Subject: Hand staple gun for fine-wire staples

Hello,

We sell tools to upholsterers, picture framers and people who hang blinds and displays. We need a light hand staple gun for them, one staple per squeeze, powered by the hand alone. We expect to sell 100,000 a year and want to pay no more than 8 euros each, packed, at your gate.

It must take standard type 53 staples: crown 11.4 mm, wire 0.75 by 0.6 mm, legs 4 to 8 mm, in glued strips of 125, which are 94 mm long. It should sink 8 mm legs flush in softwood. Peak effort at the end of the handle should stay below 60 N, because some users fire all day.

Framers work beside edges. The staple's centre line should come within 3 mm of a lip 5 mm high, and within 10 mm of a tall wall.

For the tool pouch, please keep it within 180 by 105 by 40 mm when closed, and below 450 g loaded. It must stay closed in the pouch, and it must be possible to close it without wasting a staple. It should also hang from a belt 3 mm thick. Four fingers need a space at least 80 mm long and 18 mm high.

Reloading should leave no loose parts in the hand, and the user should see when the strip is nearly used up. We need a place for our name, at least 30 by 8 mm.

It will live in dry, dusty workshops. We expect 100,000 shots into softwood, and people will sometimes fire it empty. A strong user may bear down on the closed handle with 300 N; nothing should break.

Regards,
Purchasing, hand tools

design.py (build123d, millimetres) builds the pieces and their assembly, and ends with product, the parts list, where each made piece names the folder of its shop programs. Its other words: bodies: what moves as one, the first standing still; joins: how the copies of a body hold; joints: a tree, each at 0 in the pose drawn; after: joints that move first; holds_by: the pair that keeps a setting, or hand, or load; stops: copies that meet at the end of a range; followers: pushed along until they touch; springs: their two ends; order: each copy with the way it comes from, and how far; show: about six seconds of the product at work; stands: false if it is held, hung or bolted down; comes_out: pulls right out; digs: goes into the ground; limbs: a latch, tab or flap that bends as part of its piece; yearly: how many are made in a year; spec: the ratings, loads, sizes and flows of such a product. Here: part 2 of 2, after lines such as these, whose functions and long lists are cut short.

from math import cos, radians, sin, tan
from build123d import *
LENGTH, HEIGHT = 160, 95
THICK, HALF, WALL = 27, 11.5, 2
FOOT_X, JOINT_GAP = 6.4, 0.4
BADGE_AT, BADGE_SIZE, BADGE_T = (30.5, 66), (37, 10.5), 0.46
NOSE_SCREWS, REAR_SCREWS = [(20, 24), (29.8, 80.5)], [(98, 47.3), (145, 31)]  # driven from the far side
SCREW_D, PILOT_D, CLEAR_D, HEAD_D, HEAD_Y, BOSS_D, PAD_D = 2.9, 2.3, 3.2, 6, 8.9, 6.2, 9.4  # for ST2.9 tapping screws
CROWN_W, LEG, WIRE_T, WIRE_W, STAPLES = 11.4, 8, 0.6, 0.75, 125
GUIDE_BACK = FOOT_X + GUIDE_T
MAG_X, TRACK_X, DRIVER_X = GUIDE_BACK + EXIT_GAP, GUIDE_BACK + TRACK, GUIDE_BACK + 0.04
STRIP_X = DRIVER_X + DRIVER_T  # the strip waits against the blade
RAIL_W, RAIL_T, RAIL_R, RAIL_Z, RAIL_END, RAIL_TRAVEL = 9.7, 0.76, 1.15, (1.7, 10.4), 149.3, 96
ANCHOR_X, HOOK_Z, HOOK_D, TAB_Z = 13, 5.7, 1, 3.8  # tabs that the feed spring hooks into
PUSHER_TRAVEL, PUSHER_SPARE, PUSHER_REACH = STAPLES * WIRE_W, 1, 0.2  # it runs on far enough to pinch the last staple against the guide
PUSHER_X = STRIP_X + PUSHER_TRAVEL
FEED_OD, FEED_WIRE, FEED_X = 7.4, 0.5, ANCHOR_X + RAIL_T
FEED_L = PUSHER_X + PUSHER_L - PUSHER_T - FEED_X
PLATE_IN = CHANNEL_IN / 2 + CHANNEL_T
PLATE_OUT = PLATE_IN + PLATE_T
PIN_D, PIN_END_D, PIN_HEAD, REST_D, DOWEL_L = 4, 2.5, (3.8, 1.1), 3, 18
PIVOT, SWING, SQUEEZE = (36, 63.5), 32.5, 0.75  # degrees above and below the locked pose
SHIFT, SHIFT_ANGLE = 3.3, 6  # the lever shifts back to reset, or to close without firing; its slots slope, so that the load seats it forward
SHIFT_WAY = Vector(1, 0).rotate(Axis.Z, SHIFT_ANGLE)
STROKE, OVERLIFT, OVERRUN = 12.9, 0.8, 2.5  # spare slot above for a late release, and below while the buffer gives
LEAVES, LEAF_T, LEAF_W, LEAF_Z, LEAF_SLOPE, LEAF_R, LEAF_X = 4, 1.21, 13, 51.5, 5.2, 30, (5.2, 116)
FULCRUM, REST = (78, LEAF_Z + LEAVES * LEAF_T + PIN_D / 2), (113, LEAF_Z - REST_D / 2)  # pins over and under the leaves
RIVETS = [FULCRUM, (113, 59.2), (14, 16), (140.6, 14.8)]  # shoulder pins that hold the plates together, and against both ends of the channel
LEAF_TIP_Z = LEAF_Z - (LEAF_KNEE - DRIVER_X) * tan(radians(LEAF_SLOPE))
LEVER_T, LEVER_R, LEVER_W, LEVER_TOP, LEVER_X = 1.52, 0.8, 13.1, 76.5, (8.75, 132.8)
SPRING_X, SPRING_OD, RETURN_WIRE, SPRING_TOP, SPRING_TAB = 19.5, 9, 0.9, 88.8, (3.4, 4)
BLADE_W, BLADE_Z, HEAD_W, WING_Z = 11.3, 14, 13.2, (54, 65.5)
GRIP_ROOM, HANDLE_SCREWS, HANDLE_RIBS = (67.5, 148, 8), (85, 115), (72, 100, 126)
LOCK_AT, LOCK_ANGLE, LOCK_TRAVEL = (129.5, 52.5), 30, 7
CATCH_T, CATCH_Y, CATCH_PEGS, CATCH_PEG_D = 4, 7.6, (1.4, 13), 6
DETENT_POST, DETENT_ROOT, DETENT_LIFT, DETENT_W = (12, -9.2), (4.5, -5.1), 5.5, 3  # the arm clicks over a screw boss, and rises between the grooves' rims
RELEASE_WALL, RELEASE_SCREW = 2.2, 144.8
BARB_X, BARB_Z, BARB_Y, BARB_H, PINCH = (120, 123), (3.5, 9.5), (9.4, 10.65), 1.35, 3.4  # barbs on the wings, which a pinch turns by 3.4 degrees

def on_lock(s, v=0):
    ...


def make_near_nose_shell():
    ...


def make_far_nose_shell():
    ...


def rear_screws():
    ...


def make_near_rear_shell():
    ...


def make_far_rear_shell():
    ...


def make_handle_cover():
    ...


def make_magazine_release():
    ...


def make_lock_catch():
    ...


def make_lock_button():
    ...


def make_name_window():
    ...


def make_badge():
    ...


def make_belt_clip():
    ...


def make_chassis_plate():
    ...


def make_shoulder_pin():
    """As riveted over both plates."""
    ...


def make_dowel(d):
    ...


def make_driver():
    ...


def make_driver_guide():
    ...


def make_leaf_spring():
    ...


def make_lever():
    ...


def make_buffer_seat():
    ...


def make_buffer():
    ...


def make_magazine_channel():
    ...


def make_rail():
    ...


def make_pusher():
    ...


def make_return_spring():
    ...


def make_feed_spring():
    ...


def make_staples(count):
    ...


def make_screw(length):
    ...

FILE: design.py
if __name__ == "__main__":
    plate, pin, leaf = make_chassis_plate(), make_shoulder_pin(), make_leaf_spring()
    lock = Location((LOCK_AT[0], 0, LOCK_AT[1]), (0, -LOCK_ANGLE, 0))
    shell_screw, short_screw = make_screw(16), make_screw(9.5)
    assembly = Compound(children=[
        Location() * make_near_nose_shell(),  # Near nose shell-1
        Location() * make_far_nose_shell(),  # Far nose shell-1
        Location() * make_near_rear_shell(),  # Near rear shell-1
        Location() * make_far_rear_shell(),  # Far rear shell-1
        Location() * make_handle_cover(),  # Handle cover-1
        Location() * make_magazine_release(),  # Magazine release-1
        lock * make_lock_catch(),  # Lock catch-1
        lock * make_lock_button(),  # Lock button-1
        Location() * make_name_window(),  # Name window-1
        Location() * make_belt_clip(),  # Belt clip-1
        Location((BADGE_AT[0], BADGE_T + 0.1 - HALF, BADGE_AT[1]), (90, 0, 0)) * make_badge(),  # Badge-1
        *[Location((0, y, 0), (90, 0, 0)) * plate for y in (-PLATE_IN, PLATE_OUT)],  # Chassis plate
        *[Location((x, 0, z), (90, 0, 0)) * pin for x, z in RIVETS],  # Shoulder pin
        Location((PIVOT[0], 0, PIVOT[1]), (90, 0, 0)) * make_dowel(PIN_D),  # Pivot pin-1
        Location((REST[0], 0, REST[1]), (90, 0, 0)) * make_dowel(REST_D),  # Rest pin-1
        *[Location((0, 0, k * LEAF_T)) * leaf for k in range(LEAVES)],  # Leaf spring
        Location() * make_lever(),  # Lever-1
        Location(Plane.YZ.offset(DRIVER_X)) * make_driver(),  # Driver-1
        Location(Plane.YZ.offset(FOOT_X)) * make_driver_guide(),  # Driver guide-1
        Location() * make_buffer_seat(),  # Buffer seat-1
        Location() * make_buffer(),  # Buffer-1
        Location() * make_magazine_channel(),  # Magazine channel-1
        Location() * make_rail(),  # Rail-1
        Location((PUSHER_X, 0, 0)) * make_pusher(),  # Pusher-1
        Location((SPRING_X, 0, LEVER_TOP)) * make_return_spring(),  # Return spring-1
        Location((FEED_X, 0, HOOK_Z), (0, 90, 0)) * make_feed_spring(),  # Feed spring-1
        Location((STRIP_X, 0, RAIL_Z[1])) * make_staples(1),  # First staple-1
        Location((STRIP_X + WIRE_W, 0, RAIL_Z[1])) * make_staples(STAPLES - 1),  # Staples-1
        *[Location((x, HEAD_Y, z), (-90, 0, 0)) * shell_screw for x, z in NOSE_SCREWS + rear_screws()],  # Shell screw
        *[Location((x, 0, LEVER_TOP - LEVER_T), (180, 0, 0)) * short_screw for x in HANDLE_SCREWS],  # Handle screw
        Location((RELEASE_SCREW, 0, RAIL_Z[1])) * short_screw,  # Release screw-1
    ])


def made(name, material, finish, **more):
    return {name: {"folder": name.lower().replace(" ", "_"), "material": material, "finish": finish, **more}}


ORANGE, GREY = "#ef5225 plastic", "#595a5e plastic"
ALONG, ACROSS, UP = [1, 0, 0], [0, 1, 0], [0, 0, 1]
LOCK_WAY = [cos(radians(LOCK_ANGLE)), 0, sin(radians(LOCK_ANGLE))]
COCKED, SUNK, FED = {"lock": -LOCK_TRAVEL, "handle": -2.6}, RAIL_Z[1] + WIRE_T, GUIDE_BACK - STRIP_X
PINCHED = {"near wing": PINCH, "far wing": PINCH}

product = {
    "name": "Hand staple gun for type 53 staples",
    "yearly": 100000,
    "pieces": {
        **made("Near nose shell", "aluminium A380", "#d5d1d0 paint"), **made("Far nose shell", "aluminium A380", "#d5d1d0 paint"),
        **made("Near rear shell", "ABS", ORANGE), **made("Far rear shell", "ABS", ORANGE), **made("Handle cover", "ABS", ORANGE),
        **made("Magazine release", "acetal (POM)", GREY), **made("Lock button", "acetal (POM)", GREY), **made("Lock catch", "acetal (POM)", "black plastic"),
        **made("Name window", "PC", "#fcebd9 plastic"), **made("Buffer", "TPU", "black plastic"),
        **made("Belt clip", "stainless steel 304", "stainless steel"), **made("Badge", "aluminium 1050-H14", "polished aluminium"),
        **made("Chassis plate", "structural steel S355", "zinc steel"), **made("Shoulder pin", "cold-heading steel C10C", "blackened steel", set=True),
        **made("Leaf spring", "spring steel", "blackened steel"), **made("Driver", "spring steel", "blackened steel"),
        **made("Lever", "steel DC01", "blackened steel"), **made("Driver guide", "steel C45", "blackened steel"), **made("Buffer seat", "steel C45", "blackened steel"),
        **made("Magazine channel", "steel DC01", "zinc steel"), **made("Rail", "steel C45", "zinc steel"), **made("Pusher", "steel DC01", "zinc steel"),
        **made("Return spring", "spring steel", "blackened steel"), **made("Feed spring", "spring steel", "blackened steel"),
        "Pivot pin": {"bought": "hardened dowel pin 4 m6 x 18, steel, ISO 8734", "material": "hardened steel, 60 HRC", "finish": "ground steel", "grams": 1.8},
        "Rest pin": {"bought": "hardened dowel pin 3 m6 x 18, steel, ISO 8734", "material": "hardened steel, 60 HRC", "finish": "ground steel", "grams": 1},
        "First staple": {"bought": "type 53 staple with 8 mm legs, the first of its strip", "material": "zinc steel", "finish": "zinc steel", "grams": 0.09},
        "Staples": {"bought": "type 53 staples with 8 mm legs, glued strip", "material": "zinc steel", "finish": "zinc steel", "grams": 11},
        "Shell screw": {"bought": "TAPPING 2.9x16"}, "Handle screw": {"bought": "TAPPING 2.9x9.5"}, "Release screw": {"bought": "TAPPING 2.9x9.5"},
    },

    "bodies": {
        "frame": [],
        "pivot": ["Pivot pin-1"],
        "handle": ["Lever-1", "Handle cover-1", "Handle screw-1", "Handle screw-2"],
        "driver": ["Driver-1"],
        "lock": ["Lock catch-1", "Lock button-1"],
        "magazine": ["Rail-1", "Magazine release-1", "Release screw-1"],
        "pusher": ["Pusher-1"],
        "strip": ["Staples-1"],
        "staple": ["First staple-1"],
    },
    "joins": [["Lock button-1", "Lock catch-1", "snap"], ["Buffer-1", "Buffer seat-1", "press"], ["Badge-1", "Near nose shell-1", "glue"],
              *[[f"Shoulder pin-{k + 1}", f"Chassis plate-{side}", "stake"] for k in range(len(RIVETS)) for side in (1, 2)]],
    "joints": [
        {"name": "lock", "type": "slide", "on": "frame", "moves": "lock", "at": [LOCK_AT[0], 0, LOCK_AT[1]], "axis": LOCK_WAY, "range": [-LOCK_TRAVEL, 0], "holds_by": ["Lock catch-1", "Far rear shell-1"]},
        {"name": "handle", "type": "hinge", "on": "frame", "moves": "pivot", "at": [PIVOT[0], 0, PIVOT[1]], "axis": ACROSS, "range": [-SWING, SQUEEZE], "after": {"lock": -LOCK_TRAVEL}},
        # Drawn back by hand, the raised handle closes without lifting the driver, and can be locked without a shot
        {"name": "shift", "type": "slide", "on": "pivot", "moves": "handle", "at": [PIVOT[0], 0, PIVOT[1]], "axis": [SHIFT_WAY.X, 0, SHIFT_WAY.Y], "range": [0, SHIFT], "after": {"lock": -LOCK_TRAVEL}},
        # At 0 the driver rests on the leaves, and they on the buffer, which lets a shot run up to 2 mm further for an instant
        {"name": "driver", "type": "slide", "on": "frame", "moves": "driver", "at": [DRIVER_X, 0, WING_Z[0]], "axis": UP, "range": [0, STROKE + OVERLIFT]},
        {"name": "magazine", "type": "slide", "on": "frame", "moves": "magazine", "at": [MAG_X, 0, RAIL_Z[0]], "axis": ALONG, "range": [0, RAIL_TRAVEL], "after": PINCHED,
         "holds_by": ["Magazine release-1", "Near rear shell-1"]},
        {"name": "pusher", "type": "slide", "on": "magazine", "moves": "pusher", "at": [PUSHER_X, 0, RAIL_Z[1]], "axis": ALONG, "range": [-PUSHER_TRAVEL - PUSHER_REACH, PUSHER_SPARE]},
        {"name": "feed", "type": "slide", "on": "frame", "moves": "strip", "at": [MAG_X, 0, RAIL_Z[1]], "axis": ALONG, "range": [FED, 0], "after": COCKED},
        {"name": "shot", "type": "slide", "on": "strip", "moves": "staple", "at": [MAG_X, 0, RAIL_Z[1]], "axis": UP, "range": [-SUNK, 0], "after": {**COCKED, "feed": FED}, "comes_out": True},
    ],
    "limbs": [
        *[{"name": name, "of": "Magazine release-1", "box": [[BARB_X[0] - 1, min(9 * way, 14 * way), -1], [RAIL_END - 1, max(9 * way, 14 * way), 15]],
           "at": [RAIL_END - 1, way * (THICK - RELEASE_WALL) / 2, 7], "axis": [0, 0, way], "range": [0, PINCH]} for name, way in (("near wing", -1), ("far wing", 1))],
        {"name": "detent", "of": "Lock catch-1", "box": [[DETENT_ROOT[0], -CATCH_T, -8], [20, CATCH_T, -4]], "at": [on_lock(*DETENT_ROOT)[0], 0, on_lock(*DETENT_ROOT)[1]], "axis": [0, -1, 0], "range": [0, DETENT_LIFT]},
    ],
    "followers": [{"joint": "detent", "between": ["detent", "Far rear shell-1"], "toward": -1},
                  {"joint": "driver", "between": ["Driver-1", "Lever-1"], "toward": -1}, {"joint": "pusher", "between": ["Pusher-1", "Staples-1"], "toward": -1}],
    "stops": [*[{"joint": "lock", "at": at, "between": ["Lock catch-1", "Far rear shell-1"]} for at in (-LOCK_TRAVEL, 0)],
              {"joint": "handle", "at": SQUEEZE, "between": ["Handle cover-1", "Near rear shell-1"]}, {"joint": "handle", "at": -SWING, "between": ["Lever-1", "Chassis plate-1"]},
              {"joint": "shift", "at": SHIFT, "between": ["Lever-1", "Pivot pin-1"]}, {"joint": "driver", "at": STROKE + OVERLIFT, "between": ["Driver-1", "Chassis plate-1"]},
              {"joint": "magazine", "at": 0, "between": ["Rail-1", "Chassis plate-1"]}, {"joint": "magazine", "at": RAIL_TRAVEL, "between": ["Rail-1", "Near rear shell-1"]}],
    "springs": [
        {"copy": "Return spring-1", "from": ["frame", [SPRING_X, 0, SPRING_TOP]], "to": ["handle", [SPRING_X, 0, LEVER_TOP]]},
        {"copy": "Feed spring-1", "from": ["magazine", [FEED_X, 0, HOOK_Z]], "to": ["pusher", [FEED_X + FEED_L, 0, HOOK_Z]]},
        # The leaves also bear on the fulcrum pin and, at rest, on the buffer
        *[{"copy": f"Leaf spring-{k + 1}", "from": ["frame", [REST[0], 0, LEAF_Z + (k + 0.5) * LEAF_T]], "to": ["driver", [DRIVER_X, 0, LEAF_TIP_Z + (k + 0.5) * LEAF_T]]} for k in range(LEAVES)],
    ],
    "order": [
        {"put": ["Chassis plate-1"]},
        {"put": [*[f"Shoulder pin-{k + 1}" for k in range(len(RIVETS))], "Magazine channel-1", "Driver guide-1"], "from": ACROSS, "travel": 30},
        {"group": "buffer", "steps": [{"put": ["Buffer seat-1"]}, {"put": ["Buffer-1"], "from": UP, "travel": 10}]},
        {"put": ["@buffer"], "from": ACROSS, "travel": 30},
        {"group": "striker", "steps": [{"put": ["Leaf spring-1"]}, *[{"put": [f"Leaf spring-{k + 1}"], "from": UP, "travel": 10} for k in range(1, LEAVES)],
                                       {"put": ["Driver-1"], "from": [-1, 0, -tan(radians(LEAF_SLOPE))], "travel": 10}]},
        {"put": ["@striker"], "from": ACROSS, "travel": 30},  # the leaves lie slack
        {"put": ["Chassis plate-2"], "from": ACROSS, "travel": 20},  # then the shoulder pins are riveted over
        {"put": ["Rest pin-1"], "from": ACROSS, "travel": 25},  # a press lifts the leaves' tails, which gives the preload
        {"group": "handle", "steps": [{"put": ["Lever-1"]}, {"put": ["Handle cover-1"], "from": UP, "travel": 30}, {"put": ["Handle screw-1", "Handle screw-2"], "from": [0, 0, -1], "travel": 25}]},
        {"put": ["@handle"], "from": UP, "travel": 30},
        {"put": ["Pivot pin-1"], "from": ACROSS, "travel": 25},
        {"put": ["Return spring-1"], "from": UP, "travel": 20},  # held short until the nose shells close over it
        {"put": ["Staples-1"], "from": [0, 0, -1], "travel": 15},
        {"put": ["First staple-1"], "from": [0, 0, -1], "travel": 15},
        {"group": "magazine", "steps": [{"put": ["Rail-1"]}, {"put": ["Pusher-1"], "from": UP, "travel": 15}, {"put": ["Feed spring-1"], "from": [0, 0, -1], "travel": 15},
                                        {"put": ["Magazine release-1"], "from": [0, 0, -1], "travel": 15}, {"put": ["Release screw-1"], "from": UP, "travel": 15}]},
        {"put": ["@magazine"], "from": ALONG, "travel": 150},
        {"put": ["Lock catch-1"], "path": [[-LOCK_TRAVEL * v for v in LOCK_WAY], [0, 0, -5], [0, 30, 0]]},
        {"put": ["Near rear shell-1"], "from": [0, -1, 0], "travel": 30},
        {"put": ["Name window-1"], "from": ACROSS, "travel": 30},
        {"put": ["Belt clip-1"], "from": ALONG, "travel": 40},
        {"put": ["Far rear shell-1"], "from": ACROSS, "travel": 30},
        {"put": ["Near nose shell-1"], "from": [0, -1, 0], "travel": 30},
        {"put": ["Far nose shell-1"], "from": ACROSS, "travel": 30},
        {"put": [f"Shell screw-{k + 1}" for k in range(5)], "from": ACROSS, "travel": 25},
        {"put": ["Lock button-1", "Badge-1"], "from": [0, -1, 0], "travel": 25},
    ],
    "spec": {"size": [LENGTH, None, HEIGHT], "grams": 350,
             "work": [{"drive": "handle", "by": "hand", "out": "driver", "travel": STROKE, "newtons": 170}],
             "loads": [{"on": "Handle cover-1", "newtons": 300, "way": [0, 0, -1], "at": [HANDLE_RIBS[-1], 0, 86]}]},  # a full hand on the stopped handle; the fingers or the work bear it under the grip bar and rear post
    "stands": False,  # held in the hand at work
    "digs": ["First staple-1"],  # into the work under the sole
    "show": [
        {"move": {"lock": -LOCK_TRAVEL}, "seconds": 0.4},
        {"move": {"shift": SHIFT}, "seconds": 0.1},
        {"move": {"handle": -SWING}, "seconds": 0.5},
        {"move": {"shift": 0}, "seconds": 0.1},
        {"move": {"handle": COCKED["handle"]}, "seconds": 1},
        {"move": {"feed": FED}, "seconds": 0.1},
        {"move": {"shot": -SUNK}, "seconds": 0.04},
        {"move": {"handle": 0}, "seconds": 0.08},
        {"move": {"shift": SHIFT}, "seconds": 0.1},
        {"move": {"handle": -SWING}, "seconds": 0.5},
        {"move": {"shift": 0}, "seconds": 0.1},
        {"move": {"shift": SHIFT}, "seconds": 0.3},  # stowing: draw the handle back, close it and lock it
        {"move": {"handle": 0}, "seconds": 0.6},
        {"move": {"shift": 0}, "seconds": 0.1},
        {"move": {"lock": 0}, "seconds": 0.4},
        {"move": PINCHED, "seconds": 0.2},
        {"move": {"magazine": RAIL_TRAVEL}, "seconds": 0.7},
        {"move": {"magazine": 0}, "seconds": 0.7},
        {"move": {"near wing": 0, "far wing": 0}, "seconds": 0.1},
    ],
}
